We sell aerial photography kits through dealers to keen amateurs and small surveying firms. They already own a small action camera and want a ready-to-fly folding GPS quadcopter with a two-axis camera gimbal.

1. Volume is 1,000 a year. It is a middle-priced product, so cost matters, but not at the expense of steady pictures.
2. Motor diagonal 600 mm. Take-off mass 1,720 g with battery and camera.
3. It hovers for 23 minutes at 180 W on our stock pack: 14.8 V, 5.2 Ah, 145 x 48 x 36 mm, 490 g, XT60 plug.
4. Each rotor gives 13 N at full thrust.
5. The camera is 59 wide, 41 high and 21 mm deep and weighs 74 g. Its 23 mm lens barrel stands 7 mm out, centred 28 mm above the base and 15.5 mm from the right side, seen from in front. The gimbal carries 155 g in all, the rest being filters.
6. The picture stays level while the aircraft banks 40°. The camera can look from 45° up to straight down.
7. It folds by hand. With propellers off it fits a case 700 x 420 x 330 mm inside.
8. It survives a flat landing at 1.5 m/s, and the camera doesn't touch the ground at any angle.
9. Turns at 3 g must not shift the battery.
10. It flies outdoors in dry weather, up to 40 °C and humid.
11. The compass stays usable at full power.
12. A dealer can change a broken arm without soldering.

We are a small assembler. Within reach are machine shops, printers, foundries, sheet and tube shops, plastic and rubber moulders, routing shops, circuit assemblers and the usual hobby electronics suppliers.

## Design

## What 23 minutes asks for

Four 330 mm discs sweep 0.342 m². Ideal hover power at 1.72 kg is (1.72 × 9.81)^1.5 / √(2 × 1.225 × 0.342) = 76 W, so 180 W allows 42% overall efficiency. Holding that for 23 minutes takes 69 of the pack's 77 Wh. There is no slack, and every gram counts.

The other load cases are 13 N up at each motor, 15 N from the pack at 3 g, and the landing. I expect the legs to spring about 18 mm. At 2.00 kg the landing energy is ½ × 2.00 × 1.5² = 2.25 J, so the peak is 2 × 2.25 / 0.018 = 250 N. That is 63 N a leg, or 13 g.

## Choices that set the layout

| Question | Chosen | Rejected, and why |
|---|---|---|
| Propeller | 13 in, 94 mm between discs, about 20 mm from the canopy in plan | 15 in: sweeps over the canopy's shoulders |
| Fold | Level, 45° to fore and aft | Downward: needs 273 mm below pivots that stand 215 mm up |
| Legs | On the centre frame | Under the motors: 63 N × 248 mm = 15.6 N m on each hinge, against 3.2 from thrust |
| Gimbal support | One-sided arm, pitch motor balancing the camera | Fork with a second bearing: more mass on the camera's heavy side |
| Gimbal drive | Direct | Geared: backlash shows in the picture |
| Pack and gimbal | Sliding on two rails | Fixed: no trim for different camera loads |

## Arms that fold, yet stay open

Each arm is a 16 x 14 mm carbon tube between two plates 21 mm apart. Two moulded halves clamp its root and turn on a 5 mm pillar. Their sleeves pass through the tube, so it can't twist or pull out. The sleeve's hole is the weakest section: 13 N × 248 mm = 3.2 N m over about 75 mm³ gives 43 MPa. Tripled at the hole's edge that is 130, against some 400 for woven carbon.

A snap clip 37 mm from the pivot holds the open arm to about 3 N m, or 12 N at the motor. Each arm folds the way its rotor turns, so the motor's reaction presses it into the clip. A second set of jaws holds it folded.

The motor mount is a channel that houses the speed controller. Its side walls are 2.5 mm thick against the rotor's whirl.

## Rotors

A 530 rpm/V motor gives 9.55 / 530 = 0.018 N m/A. Hover at 2.00 kg needs about 0.08 N m per rotor, against 0.16 continuous. Full thrust should need about 0.22 N m, which is the short-term peak at 12.2 A. The speed controllers are rated 20 A. Two 4 x 9 x 4 bearings carry the shaft, and a circlip under the lower one takes the rotor's pull.

## Keeping the picture level

The roll and pitch axes cross at the camera's right face, at mid-height. Slots of ±2.5 mm on the roll arm trim the sideways balance. Each gimbal motor gives 0.1 N m/A × 0.4 A = 0.04 N m. An 81 g filter 25 mm ahead of the pitch axis asks for 0.081 × 9.81 × 0.025 = 0.020 N m.

At 45° of roll the camera's outer corner rises 58 mm above the axes, and the screw heads under the plate hang at 62 mm. The cord loops hang lower, at 56 mm, but further out: on the camera's side they stay 69 mm from the roll axis, and the corner swings at 64. Down the other way the corner stays 33 mm off the ground, less the legs' 18 mm of spring and the dampers' stretch. Without power it can hang at the roll stop, at 56°: 59 × sin 56° + 23.5 × cos 56° = 62 mm down, 29 off the ground.

A 13 g landing is hard on the roll motor. About 0.27 kg hangs 65 mm ahead of its face, so the front bearing sees 34 N × 63 / 12 = 180 N, close to the static rating of so small a bearing.

Four hollow silicone balls isolate the gimbal. The plate under them is aluminium for stiffness. I estimate that the camera nods at 23 Hz, well below the rotors' 70 Hz or so in hover. On each side a slack loop of flat cord runs through a slot in both plates and round their edges, and is glued to the top plate. Half its length is 30 mm; less 7 across the edge and 15 over both plates, it lets the gimbal drop 8 mm if the balls pull out. The gimbal may then tip by about 5°, which makes 11 at the lens.

## Balance, current and compass

Gimbal and camera sit about 170 mm ahead of the centre, and the pack sits 100 mm behind it. Rubber bushes grip the rails, and cross pins near the rails' ends keep both units on.

Full thrust draws 50 A through an 80 A fuse and an XT60 socket, which takes 60 A in bursts but only about 30 A for long. So the power board measures the current through a shunt, and the flight controller limits any thrust that draws more than those 30 A to bursts that the socket stands at 40 °C. Their length is to be found by test. Pulling that plug isolates everything but the camera, which has its own battery. A pair of leads and a signal wire run through each tube in loose turns, whose 17 mm of spare length covers the 9 mm that folding takes. The gimbal's lead loops outlast its stop pins.

GPS and compass sit on a deck 40 mm above the upper plate. The arm sockets are turned so that their fields oppose each other there.

## Materials and processes at 1,000 a year

| Pieces | Material | Process, and what it asks |
|---|---|---|
| Frame plates, deck, tray, gimbal top plate, leg ties | Phenolic laminate, 1.5 and 2 mm | Routed; round window corners |
| Gimbal lower plate, roll arm, lens ring, propeller caps | Aluminium 5052 | Laser-cut; the arm bent at 5 mm inside radius |
| Canopy | ASA, for sunlight | Moulded, 1.3 mm wall |
| Root clamps, clips, fold stops, mounts, legs, yokes | PA6-GF30; mounts PA MXD6-GF50 | Moulded with draft, the mounts in a mould at 130 °C; pivot bores reamed |
| Skids | Aluminium 6061 tube | Bent |
| Pillars, posts, motor bases, bells, caps, hub cover | Aluminium 6061 | Turned, some then milled |
| Hanger, cradle | Aluminium 6061 | Milled |
| Flux rings; shafts | Mild steel; stainless 420 | Turned |
| Bushes and skid caps; dampers | EPDM; silicone | Moulded |
| Three circuit boards | FR4 | Etched and assembled |

Carbon sheet would make stiffer plates. Laminate costs less and doesn't conduct under the power board. Arm tubes, rails, propellers, wound stators, magnets, bearings and flight electronics are bought.

## Building and repairing it

Legs, ties, pillars, clips and power board go on the lower plate. The finished arms are lowered on their pivots part folded and swung into the clips. The fold stops follow, then the upper plate with its electronics, and the canopy. The rails are then pushed through legs and tray, and the gimbal, its cords tied, slides on from the front. Pack, camera and propellers come last.

To change an arm, the dealer takes off the canopy, unplugs the arm's power leads through a window and, at flight controller and receiver, every lead that passes through the upper plate, cuts the fuse's cable tie and lifts the upper plate. The spare arm comes complete with motor, speed controller and leads, because the power plug is too big to pass the sleeve in the tube.

## Check against the brief

- **Volume and cost:** processes suit 1,000 a year; not costed, which must be done before release.
- **Steady pictures:** to be tested. At 23 Hz the balls should pass 1 / ((70 / 23)² − 1) = 12% of the rotors' shake.
- **600 mm diagonal:** met.
- **Mass 1,720 g:** missed. I estimate 2,000 g, 16% over. No one part can save 280 g: will the buyer accept it?
- **23 minutes at 180 W:** missed. A cautious 280 W gives 77 × 0.85 / 280 h = 14 minutes. Even 1,720 g would take 280 × (1,720 / 2,000)^1.5 = 223 W: will the buyer accept 14 minutes?
- **13 N per rotor:** to be tested; the motor has no torque to spare.
- **Camera and 155 g payload:** met for torque with filters in front of the lens: 0.020 of 0.04 N m in pitch, and 0.081 × 9.81 × 0.0155 = 0.012 in roll. The camera fits, with 0.2 mm to spare in height and 0.5 on the lens's diameter. Nothing may stand on top of the camera.
- **Camera angles:** range met; ±45° of roll, 90° up and 135° down. A clear view is missed: in 4:3 pictures a wide lens catches the front propellers even when level, and at 45° up it also sees the front corners of the gimbal's lower plate. Cropping must clear both; at 45° up I expect it to leave about a third of the width, to be tried. A 40° bank then brings a propeller almost to the picture's middle, where no crop helps, or a skid well into it when the camera looks straight down: can the buyer live with both limits?
- **Case:** met; 620 x 378 x 292 mm folded, propellers off, in 700 x 420 x 330. By hand, about 12 N at the motor frees an arm.
- **Landing:** to be tested. I expect about 64 MPa in the legs, of some 100 that damp PA6-GF30 bears; dampers and roll bearings are the doubtful points. If dampers pull out, the camera would hit the ground but for the slack cords, which let it drop 11 mm of the 33 − 18 = 15 that a landing leaves under it. Whether the other 4 mm cover the cords' stretch must be tested too. With the arm on its roll stop only 29 − 18 = 11 mm are left, which the cords use up: they must be shorter, or the stop nearer 45°, before release.
- **3 g:** to be tested. The bushes should slide at 100 N or more, against 15 N. The pack hangs under its tray, so the straps must also press it up with more than those 15 N; how tight that is must be worked out.
- **Heat and damp:** to be tested. In PA6-GF30, softened by damp heat, the mount would whirl at about 6,800 rpm, and a fresh pack drives the rotor to 6,700. It should whirl a fifth above that, at 1.2 × 6,700 = 8,040 rpm. So the mounts are PA MXD6-GF50, which takes up little water and which I expect to stay three times as stiff; it is dearer, and 4 g heavier a mount. Even if half of the give lies in tube and clamps, the whirl comes to 6,800 / √(½ + ½ / 3) = 8,300 rpm. In hover the two blades pulse about 2 × 70 × 60 = 8,400 times a minute, which falls on that: thicker side walls on the mount, and if need be a thicker tube, must part the two, and whether the mount still shakes must be tested. The clips, in PA6-GF30, soften too: their 3 N m must be measured in damp heat. The tests of mounts, clips, cords, current bursts and compass hold up the release.
- **Compass:** to be tested. I expect 6 µT of disturbance at 50 A, enough to turn the heading noticeably. The flight controller corrects for it in step with the current that the power board measures, by a factor set on each aircraft while it runs up tied down.
- **Arm change without soldering:** met with a complete spare arm; a new tube alone means soldering the plug on again.

design.py (build123d, millimetres) builds the pieces and their assembly, and ends with product, the parts list, where each made piece names the folder of its shop programs. Its other words: bodies: what moves as one, the first standing still; joins: how the copies of a body hold; joints: a tree, each at 0 in the pose drawn; after: joints that move first; holds_by: the pair that keeps a setting, or hand, or load; stops: copies that meet at the end of a range; cables: drawn only; order: each copy with the way it comes from, and how far; show: about six seconds of the product at work; bends: pressed aside as the other moves; yearly: how many are made in a year; spec: the ratings, loads, sizes and flows of such a product; drives: what moves each axis; tools: tool points with their payload; balances: it walks, flies, swims or balances. Part 1 of 3:

FILE: design.py
"""Folding GPS camera quadcopter with a two-axis brushless gimbal. The nose points to -y."""

import functools
import math

from build123d import *


DRAFT = 1  # degrees, on mouldings
LEAD_IN = 0.5
M3, M3_CLEAR = 3, 3.2
M25, M25_CLEAR, M25_HEAD = 2.5, 2.7, 4.8
M2, M2_CLEAR = 2, 2.2
TAPPING, TAPPING_CLEAR, TAPPING_PILOT = 2.2, 2.4, 1.75  # thread-forming screws in nylon
MOUNT_PILOT = 1.85  # wider in the motor mount's stiffer nylon
LOW = (Align.CENTER, Align.CENTER, Align.MIN)
HIGH = (Align.CENTER, Align.CENTER, Align.MAX)

# Centre frame
DIAGONAL = 600
ROTOR_R = DIAGONAL / 2
ARM_Z = 215
PLATE_T, LOWER_T = 1.5, 2  # the lower plate carries the legs
PLATE_GAP = 21
PLATE_CORNER = 4
LOWER_OUTLINE = [(6, 116), (24, 92), (46, 86), (79, 61), (79, 48), (60, 22)]  # one quarter
UPPER_OUTLINE = [(12, 67), (34, 69), (62, 69), (79, 60), (79, 48), (58, 22)]
FEED_Y = 83
FEED_WINDOWS, SIGNAL_WINDOWS = [(0, -FEED_Y, 22, 16), (0, FEED_Y, 22, 16)], [(0, -32, 36, 12), (0, 32, 36, 12)]  # x, y, width, length; ways for cables
PLUG_WINDOWS = [(34, 0, 32, 42), (-34, 0, 32, 42)]  # fingers reach the arms' plugs here
LOWER_WINDOWS = [*FEED_WINDOWS, (0, 0, 22, 22), (38, 0, 28, 44), (-38, 0, 28, 44)]
UPPER_WINDOWS = SIGNAL_WINDOWS + PLUG_WINDOWS
WINDOW_R = 5.5
LOWER_Z = ARM_Z - PLATE_GAP / 2 - LOWER_T  # undersides of the plates
UPPER_Z = ARM_Z + PLATE_GAP / 2
DECK_LIFT = 40  # keeps the compass away from the power leads
DECK_Z = UPPER_Z + PLATE_T + DECK_LIFT
PILLAR_D, PILLAR_THREAD = 5, 8
ARMS = [(-45, 1, 57), (-135, -1, -47), (45, -1, -39), (135, 1, 45)]  # heading, side of its clip (1: rotor turns clockwise), blade angle
TUBE_D, TUBE_WALL = 16, 1
TUBE_FROM, TUBE_TO = 41, 220  # from the centre
PIVOT_R = 52
PILLAR_BORE, PIVOT_BORE = PILLAR_D + 0.2, PILLAR_D + 0.03  # moulded; reamed in the root clamps, which carry the thrust's moment
FOLD = 45
PIVOT_XY = PIVOT_R / math.sqrt(2)
DECK_X, DECK_Y = 13, 44
ROOT_L, ROOT_W, ROOT_WALL, ROOT_FLANGE, ROOT_SPLIT, ROOT_SCREW = 22, 31, 2, 2.5, 0.5, 12.6
ROOT_H, ROOT_HUB_D, ROOT_RIB, ROOT_LIP = PLATE_GAP / 2 - 0.15, 11, 18, 1.5
ROOT_SLEEVE_D, ROOT_HOLE = 7.4, 7.5  # the clamp's sleeve, and its hole in the tube
CLIP_R, CLIP_L, CLIP_MOUTH, CLIP_GRIP = 89, 24, 14.3, 0.2  # lets go at about 3 N m, which is 12 N at the motor
JAW_R, JAW_SHIFT, JAW_LIP, JAW_LIP_T = 9.5, 1, (-5, 9.1), 0.9  # the back of the jaws lies off centre, so they taper and strain evenly, by 1%
CLIP_POST, CLIP_PILLARS = 12.6, 7
SLEEVE_H, SLEEVE_D = PLATE_GAP / 2 - 0.1, PILLAR_BORE + 2.7  # where clips and stops sit on their pillars
STOP_X, STOP_Y = PIVOT_XY - CLIP_POST, 62  # the pillar of the jaws that a folded arm snaps into
STOP_L, STOP_RIB, STOP_PEG, PEG_D, PEG_L = 14, 1.5, 5.8, 3, 1.3  # holds about 1.3 N m; the arm's weight gives 0.3
EDGING_WALL, EDGING_LIP, EDGING_T = 0.6, 1.2, 0.6
BOARD_W, BOARD_L, BOARD_T, BOARD_CUT, BOARD_HOLES, BOARD_LIFT = 62, 64, 1.6, 4, 30.5, 3  # holes on the 30.5 mm stack pattern
BOARD_Z = LOWER_Z + LOWER_T + BOARD_LIFT
ARM_SOCKET, PACK_PAD = (24.5, 6), (5.5, 27.5)  # on the board, mirrored for each arm and pole
XT30, XT30_BASE, XT30_TONGUE, XT30_PLUG, XT30_POLES, XT30_PIN = (10.2, 5.2), 3.6, 5, 10.7, 5, 1.6  # XT30 board socket and plug
XT30_HOLE, PACK_WIRE_HOLE = 1.8, 3.75  # the second for 12 AWG
FIVE_VOLT_AT, TWELVE_VOLT_AT, PLUG_H = (6, -28), (-6.5, -28), 6
SHUNT_SIZE, SHUNT_AT = (3.2, 6.4, 0.8), (-5.5, 20)  # beside the pack's minus pad
FOAM_T, FC_SIZE, GPS_Y, RECEIVER_Y, LAMP_AT = 2, (32, 45, 15), -21, 25, (0, 99.5)
FC_Z = UPPER_Z + PLATE_T + FOAM_T

# Canopy; heights from its rim
CANOPY_Z = UPPER_Z + PLATE_T + 0.5
CANOPY_WALL, CANOPY_LIP, CANOPY_RISE, CANOPY_PEAK_Y, CANOPY_SPREAD = 1.3, 5, 55, 15, 112
NOSE, SHOULDER, HIP = (0, -120), (78, -85), (97, 52)
HAUNCH, TAIL = (55, 112), (0, 125)
SIDE_SLOPE, REAR_SLOPE, PLAN_R, NOSE_BLEND, CREASE_R, LIP_R = 44, 55, 6, 110, 5, 3
RIDGE_H, RIDGE_W, RIDGE_FROM = 4.5, 7.5, -75
BEAD_OUT, BEAD_H = 0.8, 3.5
VENT_Y, VENT_PITCH, VENT_W, VENT_LAST_W = -78, 4.1, 1.6, 2.8
VENT_LENGTHS = [52, 47, 42, 37, 31, 25, 15]
POST_Y, POST_D, POST_FOOT_D, POST_FOOT_H, POST_FLATS, POST_STUD, POST_RELIEF = 110, 4, 6, 7, 5, 6, (2.2, 1.1)
POST_L = CANOPY_Z + 1 - LOWER_Z - LOWER_T
BOSS_D, BOSS_DEPTH, BOSS_FLOOR, INSERT_D, INSERT_L = 7.5, POST_STUD + 1.5, 4, 4, 5  # M3 heat-set insert
BOSS_ROOT_R = CANOPY_WALL / 2

# Motor mount; x outward from the motor's axis, z from the tube's
MOUNT_MOUTH, MOUNT_NECK, MOUNT_BOX, MOUNT_ROOF, MOUNT_DECK, MOUNT_TIP = -104, -78, -68, -25, -16, 25
MOUNT_W, MOUNT_TIP_W, MOUNT_WALL = 34, 22, 1.6
MOUNT_SIDE = 2.5  # the side walls hold the open channel against the rotor's whirl
MOUNT_TOP, MOUNT_BOTTOM, MOUNT_FACE, MOUNT_T = 5.5, -8, 1, 3
SOCKET_D, SOCKET_SLIT, WIRE_WAY, COLLAR_OUT, COLLAR_L = 20, 1.4, 12, 0.8, 2.6
MOUNT_SLOTS, MOUNT_SLOT_W, MOUNT_SLOT_PITCH, MOUNT_SLOT_X, MOUNT_SLOT_L = 5, 2.4, 5.2, -48, 38
LUG_X, LUG_Y, LUG_Z, LUG_W, LUG_SCREWS = -95, 0.65, -12.3, 11.7, 6  # the lug that takes the threads is the thicker
WINDOW_X, WINDOW_L, WINDOW_H = -92, 17, 2.5
MOUNT_PIN_X = WINDOW_X - (WINDOW_L - WINDOW_H) / 2  # a spring pin through the tube lies in the windows' ends: the mount can neither turn nor come off
ESC_X, ESC_SIZE = -53, (38, 22, 7)

# Motors
SHAFT_D, SHAFT_FROM, SHAFT_TO = 4, -2, 24.5
GROOVE_D, GROOVE_W, CIRCLIP_T = 3.8, 0.5, 0.4  # DIN 471
FLAT_DEPTH, FLAT_W = 0.4, 3  # seat of the grub screw
BEARING_D, BEARING_W, BEARING_RING = 9, 4, 5.6  # 684 ZZ
SHIM_D, SHIM_T = 5.5, 0.5  # chosen from 0.3 to 0.7 for each motor, to leave under 0.1 of end float
POST_TOP, POST_BORE, SHOULDER_T = 16, 7.5, 1  # the shaft's shoulder lies between the upper bearing and the bell
HUB_Z, MOTOR_H, GRUB_Z = POST_TOP + SHOULDER_T, 22, 19.5
PRESS, BEARING_PRESS, BORE_LEAD_IN = 0.015, 0.01, 0.3
BASE_D, BASE_T, BASE_HOLES, WASHER_T = 28, 4.5, 19, 0.5
BASE_SLOTS, BASE_SLOT_R, BASE_SLOT_L, BASE_SLOT_W = 4, 10, 9, 5  # they lighten the flange between its screws
STATOR_D, STATOR_H, STATOR_BORE, STATOR_Z, TEETH = 35, 6, 12, 8.5, 12
RING_D, RING_WALL, RING_FROM, RING_TO, SPIGOT = 42, 1.5, 7, 16, 1.2  # in all six motors this wall carries the magnets' flux below the steel's knee
BOND = 0.05  # glue line
MAGNETS, MAGNET_ANGLE, AIR_GAP, MAGNET_H = 14, 20.5, 0.5, 7
MAGNET_SLOT, MAGNET_COMB = 7, 1  # slots in the bell's spigot space the magnets
BELL_SEAT_D, BELL_WINDOWS, BELL_WINDOW_ANGLE, BELL_WINDOW_R = 21, 4, 66, (10.5, 17.5)
PROP_D, PROP_HUB_D, PROP_HUB_T, PROP_SCREWS, PROP_CAP_T = 330, 19, 3, 12, 1  # T-style hub, 4 mm pilot and 2 x M3 at 12
BLADE = [(6, 7, -7, 0, 2.8, 1.5), (12, 8.2, -8.5, 6, 2.8, 1.5), (20, 10, -10.5, 14, 2.8, 1.8), (33, 16, -15, 20, 2.6, 2.8), (48, 22, -17, 19.5, 2.3, 3.6), (60, 21.2, -16.6, 18, 2.1, 4.2),
         (90, 17.2, -14.4, 13.5, 1.7, 6), (125, 12.6, -11.4, 10, 1.4, 8.2), (152, 9, -9, 8.5, 1.1, 10), (161, 6.8, -7, 8, 1, 10.7), (PROP_D / 2, 3, -2, 8, 0.7, 11)]  # radius, leading edge, trailing edge, pitch angle, thickness, height

# Landing gear and rails
LEG_Y, LEG_T, LEG_WEB = 71, 8, 2
LEG_TOP, LEG_SCREWS, LEG_THREAD = (23.5, 57), (27, 53), 7.5
TIE_X, TIE_Z, TIE_W = 22.5, 180, 10  # a tie from leg to leg takes a landing's moment off the lower plate
SKID_X, SKID_Z, SKID_D, SKID_WALL, SKID_PLAY = 182, 7, 8, 0.7, 0.2
PIN_D, PIN_L = 2, 14  # ISO 8752 spring pin through each eye and its skid, and through the ends of the rails
SKID_TAIL, SKID_KNEE, SKID_BEND, SKID_BEND_R, SKID_NOSE = 195, -168, 35, 32, 28
CAP_WALL, CAP_L, CAP_END = 0.8, 8, 1.6
RAIL_X, RAIL_Z, RAIL_D, RAIL_WALL, RAIL_FROM, RAIL_TO = 36, 188, 10, 1, -197, 165
RAIL_PINS = (RAIL_FROM + 7, RAIL_TO - 7)  # gimbal and tray can be trimmed along the rails, but can't leave them
EYE_D, EYE_WALL, BUSH_FLANGE_D, BUSH_FLANGE_T, SQUEEZE = 13.5, 2, 15.5, 1.5, 0.4
BUSH_BORE, BUSH_LAND = RAIL_D - 0.2, 6  # four of them slide at 100 to 200 N; the pack at 3 g asks for 15
LEG_OUTLINE = [  # (x, z): two points are a line, three an arc
    ((LEG_TOP[0], LOWER_Z + 1), (LEG_TOP[1], LOWER_Z + 1)),
    ((LEG_TOP[1], 197.4), (100, 171), (138, 129)), ((138, 129), (170, 71), (184, 22)),
    ((SKID_X + 6.6, SKID_Z + 2.4), (SKID_X, 0), (SKID_X - 6.6, SKID_Z + 2.4)),
    ((179, 22), (165.2, 70), (133, 126.5)), ((133, 126.5), (97, 158), (52, 177)),
    ((RAIL_X, RAIL_Z - 10), (TIE_X + 0.8, TIE_Z - 4.4)), ((TIE_X + 0.8, TIE_Z - 4.4), (TIE_X - 4.2, TIE_Z - 1.6), (TIE_X - 2.3, TIE_Z + 3.9)), ((LEG_TOP[0], RAIL_Z), (LEG_TOP[0], LOWER_Z + 1))]
LEG_WINDOW = [((61, 191.8), (82, 179.4), (100, 165.6)), ((98, 162), (80, 171), (62, 177.8)), ((62, 177.8), (58.8, 184), (61, 191.8))]
LEG_CHANNEL = [((103, 165), (116, 152.4), (129, 136.8)), ((127.6, 135.6), (115, 148.4), (101.2, 159.4))]
LEG_POCKETS = [[(45.5, 192.5), (45, 185), (41, 180), (57, 179), (56, 185), (58.5, 192.5)], [(31, 200.5), (31, 197), (49, 195), (49, 200.5)],
               [(SKID_X - 2.6, 13), (SKID_X + 2.4, 13), (SKID_X - 0.3, 20)], [(24.5, 185.5), (27.2, 178.8), (31, 179.6), (26.6, 186.2)]]
YOKE_BAR = 2.5
BATTERY_SIZE, BATTERY_Y = (48, 145, 36), 100
TRAY_Z, TRAY_W, TRAY_YOKES, TRAY_SCREW_X = 141, 76, (54, 146), 29.5
STRAP_YS, STRAP_W, STRAP_T = (76, 124), 20, 1.2
STRAP_X = BATTERY_SIZE[0] / 2 + STRAP_T / 2
TRAY_PITCH, GRIP_PAD = 32, (42, 8, 1)  # non-slip strips on the bars between the tray's windows
BATTERY_Z = TRAY_Z - GRIP_PAD[2] - BATTERY_SIZE[2]
SOCKET_Z, XT60, XT60_FLANGE, XT60_HOLES = 175.5, (16, 8), (34, 14, 3), 25  # XT60 panel socket in the rear tray yoke, facing aft
PANEL_T = 2
XT60_BELOW, XT60_ABOVE, XT60_TONGUE, XT60_GRIP, XT60_POLES = 7.5, 4.5, 7, 8, 7.2
FUSE_SIZE, FUSE_AT = (10, 20, 8), (4, 54)

# Gimbal
DAMPER_X, DAMPER_YS, DAMPER_D, DAMPER_GAP, DAMPER_NECK, DAMPER_LIP, DAMPER_BORE = 44, (-190, -134), 14, 12, 8, 12, 5
CORD_W, CORD_T, CORD_LOOP, CORD_SLOT = 10, 0.5, (8, 22), (12, 2)  # a slack loop on each side, through both plates and round their edges, catches the gimbal if the dampers pull out
CORD_SLOTS, GIMBAL_SIDE = [(36, -163), (-36, -163)], 44  # far enough out for the camera to swing past the loops
GIMBAL_TOP_Z = 168
GIMBAL_LOW_Z = GIMBAL_TOP_Z - DAMPER_GAP - PLATE_T
GIMBAL_YOKES, GIMBAL_YOKE_SCREWS = (-180, -121), (19, 0, -19)
YOKE_WINDOW, YOKE_WINDOW_AT, YOKE_LEAN = (8.4, 4.4), (29.5, 176.4), 62
TOP_SLOT, TOP_SLOT_AT = (7, 2.5), (20, -187.2)
LEAD_WINDOW = (0, DAMPER_YS[1] + 3, 26, 12)  # way for the motor and sensor leads
LIGHT_WINDOW = (0, -166, 24, 26)
ROLL_X, PITCH_Y, AXIS_Z = 4, -178, 91  # where the axes cross; camera and pitch motor balance about both
ROLL_FACE_Y, PITCH_FACE_X = -113, 25  # mounting faces of the two motors, the second from the roll axis
GM_FLANGE_D, GM_FLANGE_T, GM_HOLES, GM_D, GM_RING_FROM = 33, 3, 16, 29, 3.6
GM_STATOR_D, GM_STATOR_H, GM_STATOR_BORE, GM_STATOR_Z = 22, 8, 11, 6.5
GM_SLOT_W, GM_SLOT_DEPTH, GM_SLOT_OPEN = 3, 2.2, (8.5, 11)  # the leads pass under the rotor in a slot, which opens between these radii
HANGER_T, HANGER_W, HANGER_FOOT, HANGER_SCREWS, HANGER_SINK, HANGER_PAD_D = 8, 12, 20, 12, 3, 22
ROLL_STOP_R, ROLL_STOP_D, ROLL_STOP_L = 19, 3, 30  # ISO 2338 pin over the motor; the roll arm meets it at 56 degrees each way
ROLL_STOP_BORE = ROLL_STOP_D - 0.02
ARM_T, ARM_W, ARM_PAD_D, ARM_BEND_R, ARM_TAIL, ARM_SLOT = 2.5, 18, 23, 5, 20, 5
ARM_BACK = ROLL_FACE_Y - MOTOR_H - PITCH_Y  # from the pitch axis to the roll motor's cap
HUB_COVER_D, HUB_COVER_T, HUB_COVER_SINK, HUB_COVER_BORE = 23, 7.5, 5, 5
PITCH_STOP_AT, PITCH_STOP_L, PITCH_STOP_PROUD = (9.5, -75), 12, 2.5  # radius and angle of a spring pin in the cover; the cradle meets it near -150 and 120 degrees
PITCH_SHAFT_FROM = -21.5
CAMERA_SIZE, CAMERA_R = (59, 21, 41), 3.5  # HERO3+
CAMERA_RIGHT, CAMERA_FRONT, CAMERA_BOTTOM = PITCH_FACE_X - 25, -11.5, -CAMERA_SIZE[2] / 2  # from where the gimbal's axes cross
CAMERA_BACK, CAMERA_TOP = CAMERA_FRONT + CAMERA_SIZE[1], CAMERA_BOTTOM + CAMERA_SIZE[2]
LENS_X, LENS_Z, LENS_D, LENS_L = CAMERA_RIGHT - 15.5, CAMERA_BOTTOM + 28, 23, 7
DISPLAY_AT, DISPLAY_SIZE = (CAMERA_RIGHT - 46.5, CAMERA_BOTTOM + 27.5), (12.5, 16)
CRADLE_LEFT, CRADLE_SIDE, CRADLE_HUB_X, CRADLE_GRUB_X = (CAMERA_RIGHT + x for x in (-29, 3, 14, 9))
CRADLE_WALL = 1.8
CAMERA_PAD, CAMERA_PAD_GAP = (22, 28, 2), 1.3  # foam, squeezed 35%, presses the camera against the lens ring
CRADLE_FLOOR, CRADLE_BACK = CAMERA_BACK + CAMERA_PAD_GAP, CAMERA_BACK + 3
CRADLE_LIP_Y, CRADLE_SIDE_Y, CRADLE_LUG_Y, CRADLE_CORNER = 2.5, -5, CAMERA_FRONT, 3.2
LUG_ZS, LUG_D, LUG_THREAD = (CAMERA_TOP + 4.5, CAMERA_BOTTOM - 5), 5.6, 7
LENS_RING_D, LENS_RING_T = 29, 2
CONTROLLER_SIZE, CONTROLLER_HOLES, CONTROLLER_Y = (46, 36), (19, 13), -159
CONTROLLER_Z = GIMBAL_LOW_Z + PLATE_T + BOARD_LIFT
SENSOR_PLUG_X, ROLL_PLUG_X, PITCH_PLUG_X, FEED_PLUG, COMMAND_PLUG = -9.2, 0.6, 9.7, (-4.4, 7.6), (4, 7.6)  # on the controller
SENSOR_SIZE, SENSOR_T, SENSOR_TAPE = (20, 14), 1, 0.8
LEAD_CLIP, LEAD_CLIP_H, SENSOR_LEAD_D, CRADLE_CLIP_X, ARM_CLIP_Y = 9, 2.4, 1.6, CAMERA_RIGHT + 2, 27  # a clip at each end of the sensor lead's loop


def both(points):
    """An outline from its right half."""
    return points + [(-x, y) for x, y in reversed(points) if x]


def all_four(quarter):
    """An outline from one quarter, which runs from the y axis to the x axis."""
    return both([(x, -y) for x, y in quarter] + quarter[::-1])


def corners(x, y):
    return [(x, -y), (-x, -y), (x, y), (-x, y)]


def polar(r, angle):
    return r * math.cos(math.radians(angle)), r * math.sin(math.radians(angle))


def outline(points, radius=0, plane=Plane.XY):
    """A polygon with round corners, as a sketch on a plane."""
    turning = sum(a[0] * b[1] - a[1] * b[0] for a, b in zip(points, points[1:] + points[:1]))
    with BuildSketch(plane) as sketch:
        Polygon(*(points if turning > 0 else points[::-1]), align=None)
        if radius:
            fillet(sketch.vertices(), radius)
    return sketch.sketch


def section(points):
    """A section (radius, z) to revolve about z."""
    return outline(points, plane=Plane.XZ)


def sleeve(outer, bore, z0, z1, edge=0):
    """The section of a ring, with its edges broken."""
    with BuildSketch(Plane.XZ) as sketch:
        with Locations(((outer + bore) / 4, (z0 + z1) / 2)):
            Rectangle((outer - bore) / 2, z1 - z0)
        if edge:
            chamfer(sketch.vertices(), edge)
    return sketch.sketch


def arm_place(k):
    """Origin on the aircraft's centre line, x along arm k."""
    return Pos(0, 0, ARM_Z) * Rot(0, 0, ARMS[k][0])


def clip_place(k):
    return arm_place(k) * Pos(CLIP_R, 0, 0) * Rot(0 if ARMS[k][1] > 0 else 180, 0, 0)


def stop_place(k):
    """x along arm k when it is folded, y toward the aircraft's middle."""
    sx, sy = (math.copysign(1, v) for v in polar(1, ARMS[k][0]))
    return Location(Plane((sx * PIVOT_XY, sy * STOP_Y, ARM_Z), x_dir=(0, sx, 0), z_dir=(0, 0, 1)))


CLIP_HOLES = [tuple((clip_place(k) * Pos(x, CLIP_POST, 0)).position)[:2] for k in range(4) for x in (-CLIP_PILLARS / 2, CLIP_PILLARS / 2)]
PILLARS = corners(PIVOT_XY, PIVOT_XY) + corners(STOP_X, STOP_Y)
PEG_HOLES = corners(STOP_X - STOP_PEG, STOP_Y)
LEG_HOLES = [(math.copysign(x, sx), y) for sx, y in corners(1, LEG_Y) for x in LEG_SCREWS]
POSTS = [(0, -POST_Y), (0, POST_Y)]
DAMPERS = [(side * DAMPER_X, y) for y in DAMPER_YS for side in (1, -1)]
GIMBAL_YOKE_HOLES = [(x, y) for y in GIMBAL_YOKES for x in GIMBAL_YOKE_SCREWS]
TRAY_HOLES = [(side * TRAY_SCREW_X, y) for y in TRAY_YOKES for side in (1, -1)]
HANGER_HOLES = [(side * HANGER_SCREWS / 2, ROLL_FACE_Y + HANGER_T / 2) for side in (1, -1)]
CONTROLLER_SCREWS = [(x, CONTROLLER_Y + y) for x, y in corners(*CONTROLLER_HOLES)]  # heads under the plate, where the camera swings past
BASE_SCREWS = [polar(BASE_HOLES / 2, a) for a in range(45, 360, 90)]
GM_SCREWS = [polar(GM_HOLES / 2, a) for a in range(45, 360, 90)]


# ---------------------------------------------------------------- plates


def make_lower_plate():
    with BuildPart() as plate:
        with BuildSketch():
            add(outline(all_four(LOWER_OUTLINE), PLATE_CORNER))
            with Locations(*CLIP_HOLES, *PILLARS, *PEG_HOLES, *LEG_HOLES, *POSTS, *corners(BOARD_HOLES / 2, BOARD_HOLES / 2)):
                Circle(M3_CLEAR / 2, mode=Mode.SUBTRACT)
            for x, y, width, length in LOWER_WINDOWS:
                with Locations((x, y)):
                    RectangleRounded(width, length, WINDOW_R, mode=Mode.SUBTRACT)
        extrude(amount=LOWER_T)
    return plate.part


def make_upper_plate():
    with BuildPart() as plate:
        with BuildSketch():
            add(outline(all_four(UPPER_OUTLINE), PLATE_CORNER))
            with Locations(*CLIP_HOLES, *PILLARS, *PEG_HOLES, *corners(DECK_X, DECK_Y)):
                Circle(M3_CLEAR / 2, mode=Mode.SUBTRACT)
            with Locations(*[(FUSE_AT[0] + side * (FUSE_SIZE[0] / 2 + 0.5), FUSE_AT[1]) for side in (1, -1)]):  # for the fuse's tie
                SlotOverall(5.5, 2.5, rotation=90, mode=Mode.SUBTRACT)
            for x, y, width, length in UPPER_WINDOWS:
                with Locations((x, y)):
                    RectangleRounded(width, length, WINDOW_R, mode=Mode.SUBTRACT)
        extrude(amount=PLATE_T)
    return plate.part


def make_deck():
    with BuildPart() as deck:
        with BuildSketch():
            RectangleRounded(2 * DECK_X + 12, 2 * DECK_Y + 12, 6)
            with Locations(*corners(DECK_X, DECK_Y)):
                Circle(M3_CLEAR / 2, mode=Mode.SUBTRACT)
            with Locations((0, GPS_Y)):
                Circle(10, mode=Mode.SUBTRACT)
        extrude(amount=PLATE_T)
    return deck.part


def make_battery_tray():
    with BuildPart() as tray:
        with BuildSketch():
            with Locations((0, BATTERY_Y)):
                RectangleRounded(TRAY_W, TRAY_YOKES[1] - TRAY_YOKES[0] + 14, 6)
                with GridLocations(0, TRAY_PITCH, 1, 3):
                    RectangleRounded(34, 22, 6, mode=Mode.SUBTRACT)
            with Locations(*[(side * STRAP_X, y) for y in STRAP_YS for side in (1, -1)]):
                SlotOverall(STRAP_W + 2, 3, rotation=90, mode=Mode.SUBTRACT)
            with Locations(*TRAY_HOLES):
                Circle(M3_CLEAR / 2, mode=Mode.SUBTRACT)
        extrude(amount=PLATE_T)
    return tray.part


def make_leg_tie():
    with BuildPart() as tie:
        with BuildSketch():
            SlotCenterToCenter(2 * TIE_X + 2, TIE_W)
            with GridLocations(2 * TIE_X, 0, 2, 1):
                Circle(M3_CLEAR / 2, mode=Mode.SUBTRACT)
        extrude(amount=LOWER_T)
    return tie.part


def damper_ears(y, reach=7.5):
    """Corners of the ear round one damper."""
    return [(DAMPER_X - 4, y - reach), (DAMPER_X + reach, y - reach), (DAMPER_X + reach, y + reach - 2)]


def make_gimbal_top_plate():
    front, rear = DAMPER_YS
    half = [(22, front - 2), *damper_ears(front), (GIMBAL_SIDE, front + 17), (GIMBAL_SIDE, rear - 16), (DAMPER_X + 7.5, rear - 6), (DAMPER_X + 7.5, rear + 7.5), (34, rear + 8), (30, rear + 18), (19, rear + 19), (16, rear + 30), (5, rear + 35)]
    with BuildPart() as plate:
        with BuildSketch():
            add(outline(both(half), PLATE_CORNER))
            with Locations(*DAMPERS):
                Circle(DAMPER_NECK / 2, mode=Mode.SUBTRACT)
            with Locations(*GIMBAL_YOKE_HOLES):
                Circle(M3_CLEAR / 2, mode=Mode.SUBTRACT)
            with Locations((0, rear - 11)):
                RectangleRounded(36, 26, 6, mode=Mode.SUBTRACT)
            with Locations(*corners(TOP_SLOT_AT[0], TOP_SLOT_AT[1])[2:]):
                SlotOverall(*TOP_SLOT, mode=Mode.SUBTRACT)
            with Locations(*CORD_SLOTS):
                SlotOverall(*CORD_SLOT, rotation=90, mode=Mode.SUBTRACT)
        extrude(amount=PLATE_T)
    return plate.part


def make_gimbal_lower_plate():
    front, rear = DAMPER_YS
    half = [(12, front + 1), (28, front - 14), (36, front - 6), (DAMPER_X + 7.5, front - 9), (DAMPER_X + 7.5, front + 6), (GIMBAL_SIDE, front + 18), (GIMBAL_SIDE, rear - 17), (DAMPER_X + 7.5, rear - 6), (DAMPER_X + 7.5, rear + 7.5),
            (36, rear + 11), (16, ROLL_FACE_Y + HANGER_T + 3)]
    with BuildPart() as plate:
        with BuildSketch():
            add(outline(both(half), PLATE_CORNER))
            with Locations(*DAMPERS):
                Circle(DAMPER_NECK / 2, mode=Mode.SUBTRACT)
            with Locations(*CORD_SLOTS):
                SlotOverall(*CORD_SLOT, rotation=90, mode=Mode.SUBTRACT)
            with Locations(*HANGER_HOLES, *CONTROLLER_SCREWS):
                Circle(M3_CLEAR / 2, mode=Mode.SUBTRACT)
            for x, y, width, length in (LEAD_WINDOW, LIGHT_WINDOW):
                with Locations((x, y)):
                    RectangleRounded(width, length, WINDOW_R, mode=Mode.SUBTRACT)
        extrude(amount=PLATE_T)
    return plate.part


# ---------------------------------------------------------------- frame and arms


def make_pillar(length=PLATE_GAP):
    with BuildPart() as pillar:
        revolve(sleeve(PILLAR_D, M3 - 0.5, 0, length), Axis.Z)
        chamfer(pillar.edges().filter_by(GeomType.CIRCLE).group_by(SortBy.RADIUS)[-1], 0.3)
        with Locations((0, 0, PILLAR_THREAD / 2), (0, 0, length - PILLAR_THREAD / 2)):
            Cylinder(M3 / 2, PILLAR_THREAD, mode=Mode.SUBTRACT)
    return pillar.part


def make_deck_pillar():
    return make_pillar(DECK_LIFT)


POST_PROFILE = [(POST_FOOT_D / 2 - 0.3, 0), (POST_FOOT_D / 2, 0.3), (POST_FOOT_D / 2, POST_FOOT_H - 3), (POST_D / 2 + 0.3, POST_FOOT_H), (POST_D / 2 + 0.3, POST_L),
                (M3 / 2, POST_L), (M3 / 2, POST_L + POST_STUD - 0.4), (M3 / 2 - 0.4, POST_L + POST_STUD)]


def make_canopy_post():
    with BuildPart() as post:
        revolve(section([(0, 0), *POST_PROFILE, (0, POST_L + POST_STUD)]), Axis.Z)
        revolve(sleeve(2 * M3, POST_RELIEF[0], POST_L, POST_L + POST_RELIEF[1]), Axis.Z, mode=Mode.SUBTRACT)
        with GridLocations(POST_FLATS + 2, 0, 2, 1):  # for a spanner
            Box(2, POST_FOOT_D, POST_FOOT_H, align=LOW, mode=Mode.SUBTRACT)
        Cylinder(M3 / 2, PILLAR_THREAD, align=LOW, mode=Mode.SUBTRACT)
        Cylinder((M3 - 0.5) / 2, PILLAR_THREAD + 1.5, align=LOW, mode=Mode.SUBTRACT)
    return post.part


def make_arm_tube():
    """Woven carbon; origin on the pivot. Both holes are drilled in one jig, so the rotor's axis is parallel to the pivot."""
    with BuildPart() as tube:
        with BuildSketch(Plane.YZ.offset(TUBE_FROM - PIVOT_R)):
            Circle(TUBE_D / 2)
            Circle(TUBE_D / 2 - TUBE_WALL, mode=Mode.SUBTRACT)
        extrude(amount=TUBE_TO - TUBE_FROM)
        Cylinder(ROOT_HOLE / 2, 2 * TUBE_D, mode=Mode.SUBTRACT)
        with Locations((ROTOR_R - PIVOT_R + MOUNT_PIN_X, 0)):
            Cylinder(WINDOW_H / 2, 2 * TUBE_D, rotation=(90, 0, 0), mode=Mode.SUBTRACT)
    return tube.part


def make_root_clamp(bore=PIVOT_BORE):
    """Upper half; the lower one is the same piece turned over. Origin on the pivot, whose bore is reamed after moulding."""
    split, end = Plane.XY.offset(ROOT_SPLIT / 2), TUBE_FROM - PIVOT_R - 0.1
    with BuildPart() as half:
        Cylinder(TUBE_D / 2 + ROOT_WALL, ROOT_L - 2, rotation=(0, 90, 0))
        with BuildSketch(split):  # flange
            RectangleRounded(ROOT_L - 1, ROOT_W, 3)
        extrude(amount=ROOT_FLANGE)
        with BuildSketch(split):  # two ribs and the hub bear on the plate
            with GridLocations(ROOT_L - 2, 0, 2, 1):
                Rectangle(2, ROOT_RIB)
            Circle(ROOT_HUB_D / 2)
        extrude(amount=ROOT_H - ROOT_SPLIT / 2, taper=DRAFT)
        with BuildSketch(split):  # boss for the other half's screw
            with Locations((0, -ROOT_SCREW)):
                Circle(2.6)
            with Locations((0, -ROOT_SCREW + 3)):
                Rectangle(1.6, 4)
        extrude(amount=7.5, taper=DRAFT)
        with Locations((end - 1, 0)):  # a round lip keeps the leads off the tube's cut edge
            Torus(TUBE_D / 2, ROOT_LIP, rotation=(0, 90, 0))
        with Locations((0, 0, ROOT_SPLIT / 2)):
            Box(2 * ROOT_L, ROOT_W, TUBE_D, align=HIGH, mode=Mode.SUBTRACT)
        with Locations((end, 0)):
            Cylinder(TUBE_D / 2, 2 * ROOT_L, rotation=(0, 90, 0), align=LOW, mode=Mode.SUBTRACT)
        with BuildSketch(Plane.XY.offset(TUBE_D / 2 + 0.5)):  # the sleeve reaches through the tube's wall and keeps the leads off the pillar
            Circle(ROOT_SLEEVE_D / 2)
        extrude(amount=ROOT_SPLIT / 2 - TUBE_D / 2 - 0.5, taper=DRAFT * 0.6)
        with Locations((0, 0, ROOT_H)):
            Cone(bore / 2, PIVOT_BORE / 2 + LEAD_IN, (PIVOT_BORE - bore) / 2 + LEAD_IN, align=HIGH, mode=Mode.SUBTRACT)
        for y, d in ((0, bore), (ROOT_SCREW, TAPPING_CLEAR), (-ROOT_SCREW, TAPPING_PILOT)):
            with Locations((0, y)):
                Cylinder(d / 2, PLATE_GAP, align=LOW, mode=Mode.SUBTRACT)
    return half.part


def jaw_section(thinner=0):
    """Section of the C, with a lead-in at each jaw; the jaws are moulded closer than the tube."""
    seat, back, (y, z) = TUBE_D / 2 + thinner, JAW_R - thinner, JAW_LIP
    grip = 180 - math.degrees(math.asin(CLIP_MOUTH / TUBE_D))
    lip = [polar(seat - CLIP_GRIP, grip), (y + thinner, z - JAW_LIP_T + thinner / 2), (y + thinner, z - thinner), (JAW_SHIFT, back)]
    with BuildSketch() as jaws:
        with BuildLine():
            for r, end in ((seat, lip[0]), (back + JAW_SHIFT, lip[-1])):
                ThreePointArc(end, (r, 0), (end[0], -end[1]))
            for side in (1, -1):
                Polyline(*[(y, side * z) for y, z in lip])
        make_face()
    return jaws.sketch


def snap_jaws(length):
    """The tube lies along x and snaps in from -y."""
    thinner = length / 2 * math.tan(math.radians(DRAFT * 0.75))
    with BuildPart() as jaws:
        loft([Plane.YZ.offset(x) * jaw_section(thinner * bool(x)) for x in (-length / 2, 0, length / 2)], ruled=True)
    return jaws.part


def pillar_room(span=0):
    """A sleeve's bore, with a lead-in at each end; a slot where it takes two pillars."""
    with BuildPart() as room:
        with BuildSketch():
            if span:
                SlotCenterToCenter(span, PILLAR_BORE)
            else:
                Circle(PILLAR_BORE / 2)
        extrude(amount=SLEEVE_H - BORE_LEAD_IN, both=True, taper=-DRAFT * 0.6)
        for end in room.faces().filter_by(Plane.XY):
            extrude(end, BORE_LEAD_IN, taper=-45)
    return room.part


def make_arm_clip():
    """Holds the open arm: jaws on a sleeve that sits over two pillars, between the plates."""
    with BuildPart() as clip:
        add(snap_jaws(CLIP_L))
        with BuildSketch():
            with Locations((0, CLIP_POST)):
                SlotCenterToCenter(CLIP_PILLARS, SLEEVE_D)
        extrude(amount=SLEEVE_H, both=True)
        with Locations((0, CLIP_POST)):
            add(pillar_room(CLIP_PILLARS), mode=Mode.SUBTRACT)
    return clip.part


def make_fold_stop():
    """Holds the folded arm. It sits on one pillar, and a peg in each plate keeps it from turning."""
    with BuildPart() as stop:
        add(snap_jaws(STOP_L))
        with BuildSketch():
            with Locations((0, CLIP_POST)):
                Circle(SLEEVE_D / 2)
                Rectangle(STOP_RIB, STOP_PEG, align=(Align.CENTER, Align.MIN))
        extrude(amount=SLEEVE_H, both=True)
        with Locations((0, CLIP_POST + STOP_PEG)):
            Cylinder(PEG_D / 2, PLATE_GAP + 2 * PEG_L)
        with Locations((0, CLIP_POST)):
            add(pillar_room(), mode=Mode.SUBTRACT)
    return stop.part


def mount_plan(inset=0, end_wall=0):
    half = [(MOUNT_NECK + end_wall, SOCKET_D / 2 + 0.6 - inset), (MOUNT_BOX + inset / 2, MOUNT_W / 2 - inset), (6, MOUNT_W / 2 - inset), (MOUNT_TIP - inset, MOUNT_TIP_W / 2 - inset)]
    return outline(half + [(x, -y) for x, y in half[::-1]], 4 - inset)


@functools.cache
def mount_room():
    """The speed controller's room, open below."""
    under, roof = MOUNT_FACE - MOUNT_T, MOUNT_TOP - MOUNT_WALL
    with BuildPart() as room:
        extrude(Pos(0, 0, MOUNT_BOTTOM - 3) * mount_plan(MOUNT_SIDE, MOUNT_WALL), amount=SOCKET_D, taper=DRAFT)
        extrude(outline([(MOUNT_MOUTH, -SOCKET_D), (MOUNT_MOUTH, roof), (MOUNT_ROOF - 0.4, roof), (MOUNT_DECK + 1, under), (0, under), (1, -SOCKET_D)], plane=Plane.XZ), amount=MOUNT_W, both=True, mode=Mode.INTERSECT)
    return room.part


@functools.cache
def make_motor_mount():
    under, socket = MOUNT_FACE - MOUNT_T, SOCKET_D / 2
    side = [(MOUNT_MOUTH, MOUNT_TOP), (MOUNT_ROOF, MOUNT_TOP), (MOUNT_DECK, MOUNT_FACE), (MOUNT_TIP + 1, MOUNT_FACE), (MOUNT_TIP + 1, under), (-3, under), (MOUNT_ROOF - 4, MOUNT_BOTTOM), (MOUNT_MOUTH, MOUNT_BOTTOM)]
    with BuildPart() as mount:
        extrude(mount_plan(), amount=socket, both=True, taper=DRAFT)
        extrude(outline(side, plane=Plane.XZ), amount=MOUNT_W, both=True, mode=Mode.INTERSECT)
        revolve(outline([(MOUNT_MOUTH, 0), (MOUNT_MOUTH, socket), (MOUNT_NECK + 0.5, socket), (MOUNT_NECK + 3, MOUNT_TOP - 1), (MOUNT_NECK + 3, 0)]), Axis.X)  # socket
        with BuildSketch() as collar:  # round the socket's mouth
            with Locations((MOUNT_MOUTH, 0)):
                Rectangle(COLLAR_L, socket + COLLAR_OUT, align=(Align.MIN, Align.MIN))
            fillet(collar.vertices().group_by(Axis.Y)[-1], COLLAR_OUT * 0.75)
        revolve(axis=Axis.X)
        loft([Pos((MOUNT_MOUTH + MOUNT_NECK) / 2 + 1, 0, z) * outline(corners(x, y)[:2] + corners(x, y)[:1:-1]) for x, y, z in ((12.5, 4, socket - 1.5), (11, 2.6, socket + 1))])  # flat along its back
        extrude(outline([(MOUNT_NECK - 1, MOUNT_TOP - 1), (MOUNT_NECK - 1, socket), (MOUNT_NECK + 5, socket), (MOUNT_BOX, MOUNT_TOP - 1)], plane=Plane.XZ), amount=0.8, both=True)  # gusset
        loft([Pos(LUG_X, LUG_Y, z) * outline(corners(x, LUG_W / 2)[:2] + corners(x, LUG_W / 2)[:1:-1]) for x, z in ((8.5, 2.5 - socket), (5.6, LUG_Z - 2.5))])  # clamp lugs
        add(mount_room(), mode=Mode.SUBTRACT)
        for d, end in ((TUBE_D, TUBE_TO - ROTOR_R), (WIRE_WAY, MOUNT_NECK + 2)):  # the tube's seat, and the way for its leads
            with BuildSketch(Plane.YZ.offset(MOUNT_MOUTH)):
                Circle(d / 2)
            extrude(amount=end - MOUNT_MOUTH, mode=Mode.SUBTRACT)
        with Locations(Location((MOUNT_MOUTH, 0, 0), (0, 90, 0))):
            Cone(TUBE_D / 2 + LEAD_IN, TUBE_D / 2, LEAD_IN, align=LOW, mode=Mode.SUBTRACT)
        with BuildSketch(Plane.XY.offset(-SOCKET_D)):  # slit
            with Locations((MOUNT_MOUTH, 0)):
                Rectangle(2 * (TUBE_TO - ROTOR_R - MOUNT_MOUTH - 2), SOCKET_SLIT + 0.3)
        extrude(amount=SOCKET_D - 6, taper=DRAFT, mode=Mode.SUBTRACT)
        with BuildSketch(Plane.XZ):  # side windows
            with Locations((WINDOW_X, 0)):
                SlotOverall(WINDOW_L, WINDOW_H)
        extrude(amount=SOCKET_D, both=True, mode=Mode.SUBTRACT)
        for d, way in ((TAPPING_CLEAR, 1), (MOUNT_PILOT, -1)):
            with BuildSketch(Plane.XZ):
                with Locations((LUG_X - LUG_SCREWS / 2, LUG_Z), (LUG_X + LUG_SCREWS / 2, LUG_Z)):
                    Circle(d / 2)
            extrude(amount=way * LUG_W, mode=Mode.SUBTRACT)
        with BuildSketch(Plane.XY.offset(under - 1)):
            with Locations((MOUNT_SLOT_X, 0)), GridLocations(0, MOUNT_SLOT_PITCH, 1, MOUNT_SLOTS):  # cooling slots
                SlotOverall(MOUNT_SLOT_L, MOUNT_SLOT_W)
            with Locations((MOUNT_ROOF + 4, 0)):  # way for the motor's leads
                SlotOverall(18, 6, rotation=90)
            with Locations((MOUNT_TIP - 5.5, 0)):
                SlotOverall(16, 4, rotation=90)
            Circle(BEARING_D / 2 + 0.5)
            with Locations(*BASE_SCREWS):
                Circle(M3_CLEAR / 2)
        extrude(amount=socket, mode=Mode.SUBTRACT)
    return mount.part


# ---------------------------------------------------------------- canopy


def crown(x, y):
    """Height of the canopy's dome: cubic from nose and tail to the peak, a parabola across, and the ridge on top."""
    tip, corner = (NOSE, SHOULDER) if y < CANOPY_PEAK_Y else (TAIL, HAUNCH)
    run = 1
    for _ in range(2):  # the crease at nose and tail softens as it climbs
        blend = math.hypot(PLAN_R / 2, NOSE_BLEND * (1 - run))
        edge = tip[1] + (corner[1] - tip[1]) * (math.hypot(x, blend) - blend) / (math.hypot(corner[0], blend) - blend)
        run = (y - CANOPY_PEAK_Y) / (edge - CANOPY_PEAK_Y)
    fade = max(0, 1 - ((y - CANOPY_PEAK_Y - 20) / (RIDGE_FROM - CANOPY_PEAK_Y - 20)) ** 2) ** 2
    return CANOPY_LIP + 1 + (CANOPY_RISE - 1) * (1 - run**3) * (1 - (x / CANOPY_SPREAD) ** 2) + RIDGE_H * fade * math.exp(-((x / RIDGE_W) ** 2))


@functools.cache
def canopy_body(wall=0.0):
    """The canopy as a solid, or with a wall the room inside it."""
    across = [0, 3, 6, 9, 13, 18, 25, 35, 50, 67, 84, HIP[0] + 4]
    sections = []
    for k in range(41):
        y = NOSE[1] - 3 + (TAIL[1] - NOSE[1] + 6) * k / 40
        steep = lambda x: math.hypot(1, crown(x + 0.5, y) - crown(x - 0.5, y), crown(x, y + 0.5) - crown(x, y - 0.5))
        points = [(x, y, crown(x, y) - wall * steep(x)) for x in [-x for x in across[:0:-1]] + across]
        floor = [(p[0], y, -CANOPY_RISE * 2) for p in (points[-1], points[0])]
        sections.append(Wire([Edge.make_spline(points, parameters=[p[0] for p in points]), *Wire.make_polygon([points[-1], *floor, points[0]], close=False).edges()]))
    with BuildPart() as body:
        with BuildSketch() as plan:
            add(outline(both([NOSE, SHOULDER, HIP, HAUNCH, TAIL]), PLAN_R))
            if wall:
                offset(amount=-wall)
        extrude(amount=CANOPY_RISE + 16, taper=2)
        for a, b, slope in ((SHOULDER, HIP, SIDE_SLOPE), (HIP, HAUNCH, REAR_SLOPE)):  # facets
            for side in (1, -1):
                out = Vector(side * (b[1] - a[1]), a[0] - b[0]).normalized()
                normal = out * math.sin(math.radians(slope)) + Vector(0, 0, math.cos(math.radians(slope)))
                split(bisect_by=Plane((side * a[0], a[1], CANOPY_LIP + 1.5), z_dir=normal).offset(-wall), keep=Keep.BOTTOM)
        add(Solid.make_loft(sections), mode=Mode.INTERSECT)
        for sides, radius in ((2, CREASE_R), (1, LIP_R)):  # creases between dome and facets, then the lip's edge; the wall keeps its thickness round both
            roof = [edge for face in body.faces() if face.normal_at().Z > 0.2 for edge in face.edges()]
            fillet([edge for edge in body.edges() if sum(edge.is_same(other) for other in roof) == sides], radius - wall)
    return body.part


def canopy_bead():
    with BuildPart() as bead:
        with BuildSketch():
            add(outline(both([NOSE, SHOULDER, HIP, HAUNCH, TAIL]), PLAN_R))
            offset(amount=BEAD_OUT)
        extrude(amount=BEAD_H, taper=2)
        fillet(bead.edges().group_by(Axis.Z)[-1], BEAD_OUT * 0.75)
    return bead.part


def canopy_vents():
    with BuildPart() as vents:
        with BuildSketch(Plane.XY.offset(CANOPY_LIP)):
            for k, length in enumerate(VENT_LENGTHS):
                with Locations((0, VENT_Y - k * VENT_PITCH)):
                    SlotCenterToCenter(length, VENT_W if length > VENT_LENGTHS[-1] else VENT_LAST_W)
        extrude(amount=CANOPY_RISE)
    return vents.part


def canopy_bosses():
    with BuildPart() as bosses:
        for x, y in POSTS:
            with Locations((x, y, 1)):
                Cone(BOSS_D / 2, BOSS_D / 2 + 0.35, CANOPY_RISE / 2 + 6, rotation=(0, 0, math.copysign(90, y)), align=LOW)
                Cylinder(INSERT_D / 2, BOSS_DEPTH, align=LOW, mode=Mode.SUBTRACT)
                Cone(INSERT_D / 2 - 0.05, INSERT_D / 2 - 0.3, round(crown(x, y)) - BOSS_FLOOR, align=LOW, mode=Mode.SUBTRACT)
    return bosses.part


def canopy_room():
    with BuildPart() as room:
        add(canopy_body(CANOPY_WALL))
        add(canopy_bosses(), mode=Mode.SUBTRACT)
        roots = room.edges().filter_by(GeomType.BSPLINE).filter_by(lambda edge: any(BOSS_D / 2 < math.dist(tuple(edge @ 0.5)[:2], post) < BOSS_D / 2 + BOSS_ROOT_R for post in POSTS))
        fillet(roots, BOSS_ROOT_R)
    return room.part


def make_canopy():
    with BuildPart() as canopy:
        add(canopy_body())
        add(canopy_bead())
        add(canopy_vents(), mode=Mode.SUBTRACT)
        add(canopy_room(), mode=Mode.SUBTRACT)
    return canopy.part


# ---------------------------------------------------------------- landing gear and rails


def curved(*runs, radius=0):
    """A closed outline on XZ; each run is two points (a line) or three (an arc), and lines join the runs."""
    with BuildSketch(Plane.XZ) as sketch:
        with BuildLine():
            for run, following in zip(runs, runs[1:] + runs[:1]):
                (ThreePointArc if len(run) == 3 else Line)(*run)
                if run[-1] != following[0]:
                    Line(run[-1], following[0])
        make_face()
        if radius:
            fillet(sketch.vertices(), radius)
    return sketch.sketch


def drafted(sketch, start, depth):
    """A sketch on XZ, drawn out with draft from y = start, and its mirror image."""
    with BuildPart() as pair:
        extrude(Pos(0, start, 0) * sketch, amount=depth, dir=(0, 1, 0))
        draft(pair.faces().filter_by(Plane.XZ, reverse=True), Plane((0, start, 0), z_dir=(0, 1, 0)), DRAFT)
        mirror(about=Plane.XZ)
    return pair.part


def slab(sketch):
    return drafted(sketch, 0, LEG_T / 2)


def pocket(sketch, floor):
    """Two pockets, one from each face of a slab, down to a web (none if floor is 0)."""
    return drafted(sketch, -LEG_T / 2, (LEG_T - floor) / 2)


def make_leg(drilled=True):
    """Stands in its place on the right, about y = 0. Its threads and the pin's hole are cut after moulding."""
    with BuildPart() as leg:
        add(slab(curved(*LEG_OUTLINE)))
        with Locations((0, 0, LOWER_Z)):  # the seat under the plate has no draft
            Box(2 * SKID_X, 2 * LEG_T, 2, align=LOW, mode=Mode.SUBTRACT)
        add(pocket(curved(*LEG_WINDOW, radius=1.2), 0), mode=Mode.SUBTRACT)
        add(pocket(curved(*LEG_CHANNEL, radius=0.7), LEG_WEB), mode=Mode.SUBTRACT)
        for points in LEG_POCKETS:
            add(pocket(outline(points, 0.8, Plane.XZ), LEG_WEB), mode=Mode.SUBTRACT)
        with BuildSketch(Plane.XZ):
            with Locations((RAIL_X, RAIL_Z)):
                Circle(EYE_D / 2)
            with Locations((SKID_X, SKID_Z)):
                Circle((SKID_D + SKID_PLAY) / 2)
            with Locations((TIE_X, TIE_Z)):
                Circle((M3 if drilled else M3 - 0.5) / 2)
        extrude(amount=LEG_T, both=True, mode=Mode.SUBTRACT)
        with Locations(*[Location((SKID_X, side * LEG_T / 2, SKID_Z), (side * 90, 0, 0)) for side in (1, -1)]):
            Cone(SKID_D / 2 + LEAD_IN, SKID_D / 2 - LEAD_IN, 2 * LEAD_IN, align=LOW, mode=Mode.SUBTRACT)
        with Locations(*[(x, 0, LOWER_Z) for x in LEG_SCREWS]):
            Cylinder((M3 - 0.5) / 2, LEG_THREAD + 2, align=HIGH, mode=Mode.SUBTRACT)
            if drilled:
                Cylinder(M3 / 2, LEG_THREAD, align=HIGH, mode=Mode.SUBTRACT)
        if drilled:
            with Locations((SKID_X, 0, SKID_Z)):
                Cylinder(PIN_D / 2, PIN_L + 2, rotation=(0, 90, 0), mode=Mode.SUBTRACT)
    return leg.part


def skid_path():
    with BuildLine(Plane.YZ) as path:
        straight = Line((SKID_TAIL, 0), (SKID_KNEE, 0))
        knee = JernArc(straight @ 1, straight % 1, SKID_BEND_R, -SKID_BEND)
        PolarLine(knee @ 1, SKID_NOSE, direction=knee % 1)
    return path.wire()


def make_skid():
    with BuildPart() as skid:
        with BuildSketch(Plane.XZ.offset(-SKID_TAIL)):
            Circle(SKID_D / 2)
            Circle(SKID_D / 2 - SKID_WALL, mode=Mode.SUBTRACT)
        sweep(path=skid_path())
        with Locations((0, LEG_Y), (0, -LEG_Y)):
            Cylinder(PIN_D / 2, 2 * SKID_D, rotation=(0, 90, 0), mode=Mode.SUBTRACT)
    return skid.part


def make_skid_cap():
    """The skid ends at z = 0."""
    with BuildPart() as cap:
        with Locations((0, 0, CAP_END)):
            Cylinder(SKID_D / 2 + CAP_WALL, CAP_L, align=HIGH)
        fillet(cap.edges().sort_by(Axis.Z)[-1], 1.5)
        Cylinder((SKID_D - SQUEEZE) / 2, CAP_L, align=HIGH, mode=Mode.SUBTRACT)
    return cap.part


def make_rail():
    """Carbon; z runs forward from its tail."""
    with BuildPart() as rail:
        revolve(sleeve(RAIL_D, RAIL_D - 2 * RAIL_WALL, 0, RAIL_TO - RAIL_FROM), Axis.Z)
        chamfer(rail.edges().filter_by(GeomType.CIRCLE).group_by(SortBy.RADIUS)[-1], BORE_LEAD_IN)
        with Locations(*[(0, 0, RAIL_TO - y) for y in RAIL_PINS]):
            Cylinder(PIN_D / 2, 2 * RAIL_D, rotation=(0, 90, 0), mode=Mode.SUBTRACT)
    return rail.part

def make_rail_bush():
    with BuildPart() as bush:
        Cylinder(EYE_D / 2, LEG_T)
        with Locations((0, 0, (LEG_T + BUSH_FLANGE_T) / 2), (0, 0, -(LEG_T + BUSH_FLANGE_T) / 2)):
            Cylinder(BUSH_FLANGE_D / 2, BUSH_FLANGE_T)
        fillet(bush.edges().group_by(Axis.Z)[0] + bush.edges().group_by(Axis.Z)[-1], 0.8)
        half = [(BUSH_BORE / 2, BUSH_LAND / 2), (RAIL_D / 2 + LEAD_IN, LEG_T / 2 + BUSH_FLANGE_T), (0, LEG_T / 2 + BUSH_FLANGE_T)]  # a land between two lead-ins
        revolve(section(half + [(r, -z) for r, z in half[::-1]]), Axis.Z, mode=Mode.SUBTRACT)
    return bush.part


def yoke(half, foot, screws, windows):
    """A bridge from rail to rail whose foot, at that height, is screwed to a plate."""
    with BuildSketch(Plane.XZ) as shape:
        add(outline(both(half)))
        with Locations((RAIL_X, RAIL_Z), (-RAIL_X, RAIL_Z)):
            Circle(EYE_D / 2 + EYE_WALL)
    with BuildPart() as bridge:
        add(slab(shape.sketch))
        with Locations((0, 0, foot)):
            Box(4 * RAIL_X, 2 * LEG_T, 2, align=HIGH, mode=Mode.SUBTRACT)
        for window in windows:
            add(pocket(window, 0), mode=Mode.SUBTRACT)
        with Locations((RAIL_X, 0, RAIL_Z), (-RAIL_X, 0, RAIL_Z)):
            Cylinder(EYE_D / 2, 2 * LEG_T, rotation=(90, 0, 0), mode=Mode.SUBTRACT)
        with Locations(*[(x, 0, foot) for x in screws]):
            Cylinder(M3_CLEAR / 2, YOKE_BAR + 0.2, align=LOW, mode=Mode.SUBTRACT)
    return bridge.part


def make_gimbal_yoke():
    foot, (x, z) = GIMBAL_TOP_Z + PLATE_T, YOKE_WINDOW_AT
    windows = [Plane.XZ * Pos(side * x, z) * SlotOverall(*YOKE_WINDOW, rotation=side * YOKE_LEAN) for side in (1, -1)]
    return yoke([(30, foot - 1), (RAIL_X + 1.5, RAIL_Z - 7), (RAIL_X - 7, RAIL_Z - 2), (22.3, foot + YOKE_BAR)], foot, GIMBAL_YOKE_SCREWS, windows)


def make_tray_yoke():
    foot, bar = TRAY_Z + PLATE_T, RAIL_Z - 3
    window = outline(both([(RAIL_X - 0.5, foot + YOKE_BAR - 0.07), (RAIL_X - 0.5, RAIL_Z - 10), (RAIL_X - 9, bar - 2)]), 1.5, Plane.XZ)
    return yoke([(RAIL_X + 1.5, foot - 1), (RAIL_X + 1.5, bar)], foot, (TRAY_SCREW_X, -TRAY_SCREW_X), [window])


def make_socket_yoke():
    """The tray's rear yoke, with a panel under its top bar for the battery socket."""
    panel = outline(both([(XT60_FLANGE[0] / 2, SOCKET_Z - XT60_FLANGE[1] / 2 - 1), (RAIL_X - 10, RAIL_Z - 4)]), plane=Plane.XZ)
    with BuildPart() as socket_yoke:
        add(make_tray_yoke())
        add(drafted(panel, 0, PANEL_T / 2))
        with BuildSketch(Plane.XZ):
            with Locations((0, SOCKET_Z)):
                RectangleRounded(XT60[0] + 0.6, XT60[1] + 0.6, 0.6)
                with GridLocations(XT60_HOLES, 0, 2, 1):
                    Circle(M3_CLEAR / 2)
        extrude(amount=PANEL_T, both=True, mode=Mode.SUBTRACT)
    return socket_yoke.part


# ---------------------------------------------------------------- motors


def base_profile(flange_d, flange_t, seat_d, seat_z):
    """Outside of a motor base: flange, shoulder and the stator's seat."""
    seat = seat_d / 2 - BOND / 2
    return [(flange_d / 2 - 0.3, 0), (flange_d / 2, 0.3), (flange_d / 2, flange_t - 0.3), (flange_d / 2 - 0.3, flange_t), (seat_d / 2 + 0.8, flange_t), (seat_d / 2 + 0.8, seat_z), (seat, seat_z), (seat, POST_TOP - 0.3), (seat - 0.3, POST_TOP)]


BASE_PROFILE = base_profile(BASE_D, BASE_T, STATOR_BORE, STATOR_Z)
GM_BASE_PROFILE = base_profile(GM_FLANGE_D, GM_FLANGE_T, GM_STATOR_BORE, GM_STATOR_Z)
SEAT_R = (BEARING_D - BEARING_PRESS) / 2
BASE_BORE = [(SEAT_R + 0.3, POST_TOP), (SEAT_R, POST_TOP - 0.3), (SEAT_R, POST_TOP - BEARING_W), (POST_BORE / 2, POST_TOP - BEARING_W), (POST_BORE / 2, BEARING_W), (SEAT_R, BEARING_W), (SEAT_R, 0.3), (SEAT_R + 0.3, 0)]


def make_motor_base():
    with BuildPart() as base:
        revolve(section(BASE_PROFILE + BASE_BORE), Axis.Z)
        with Locations(*BASE_SCREWS):
            Cylinder(M3 / 2, BASE_T, align=LOW, mode=Mode.SUBTRACT)
        with BuildSketch(), PolarLocations(BASE_SLOT_R, BASE_SLOTS):
            SlotOverall(BASE_SLOT_L, BASE_SLOT_W, rotation=90)
        extrude(amount=BASE_T, mode=Mode.SUBTRACT)
    return base.part


def make_gimbal_motor_base():
    with BuildPart() as base:
        revolve(section(GM_BASE_PROFILE + BASE_BORE), Axis.Z)
        with Locations(*GM_SCREWS):
            Cylinder(M25 / 2, GM_FLANGE_T, align=LOW, mode=Mode.SUBTRACT)
        for end, depth in ((GM_FLANGE_D, GM_SLOT_DEPTH), (GM_SLOT_OPEN[1], GM_FLANGE_T)):  # way for the leads
            with BuildSketch():
                SlotCenterPoint((0, (GM_SLOT_OPEN[0] + end) / 2), (0, end), GM_SLOT_W)
            extrude(amount=depth, mode=Mode.SUBTRACT)
    return base.part


def make_flux_ring():
    with BuildPart() as ring:
        revolve(sleeve(RING_D, RING_D - 2 * RING_WALL, RING_FROM, RING_TO, 0.15), Axis.Z)
    return ring.part


def make_gimbal_flux_ring():
    with BuildPart() as ring:
        revolve(sleeve(GM_D, GM_D - 2 * RING_WALL, GM_RING_FROM, RING_TO, 0.15), Axis.Z)
    return ring.part


def spigot(d, length=SPIGOT):
    """The step of a bell or cap that centres its flux ring, and the recess over the windings."""
    r, end = d / 2 - RING_WALL - BOND / 2, RING_TO - length
    return [(r - 2.6, HUB_Z), (r - 1, RING_TO - 0.6), (r - 1, end)], [(r - 0.3, end), (r, end + 0.3), (r, RING_TO), (d / 2, RING_TO)]


HUB_R = (SHAFT_D - PRESS) / 2
HUB_BORE = [(HUB_R, MOTOR_H), (HUB_R, HUB_Z + BORE_LEAD_IN), (HUB_R + BORE_LEAD_IN, HUB_Z)]
BELL_TOP = [(RING_D / 2, HUB_Z + 0.3), (BELL_SEAT_D / 2 + 4, MOTOR_H - 1), (BELL_SEAT_D / 2, MOTOR_H)]
GM_CAP_TOP = [(GM_D / 2, MOTOR_H - 0.5), (GM_D / 2 - 0.5, MOTOR_H)]
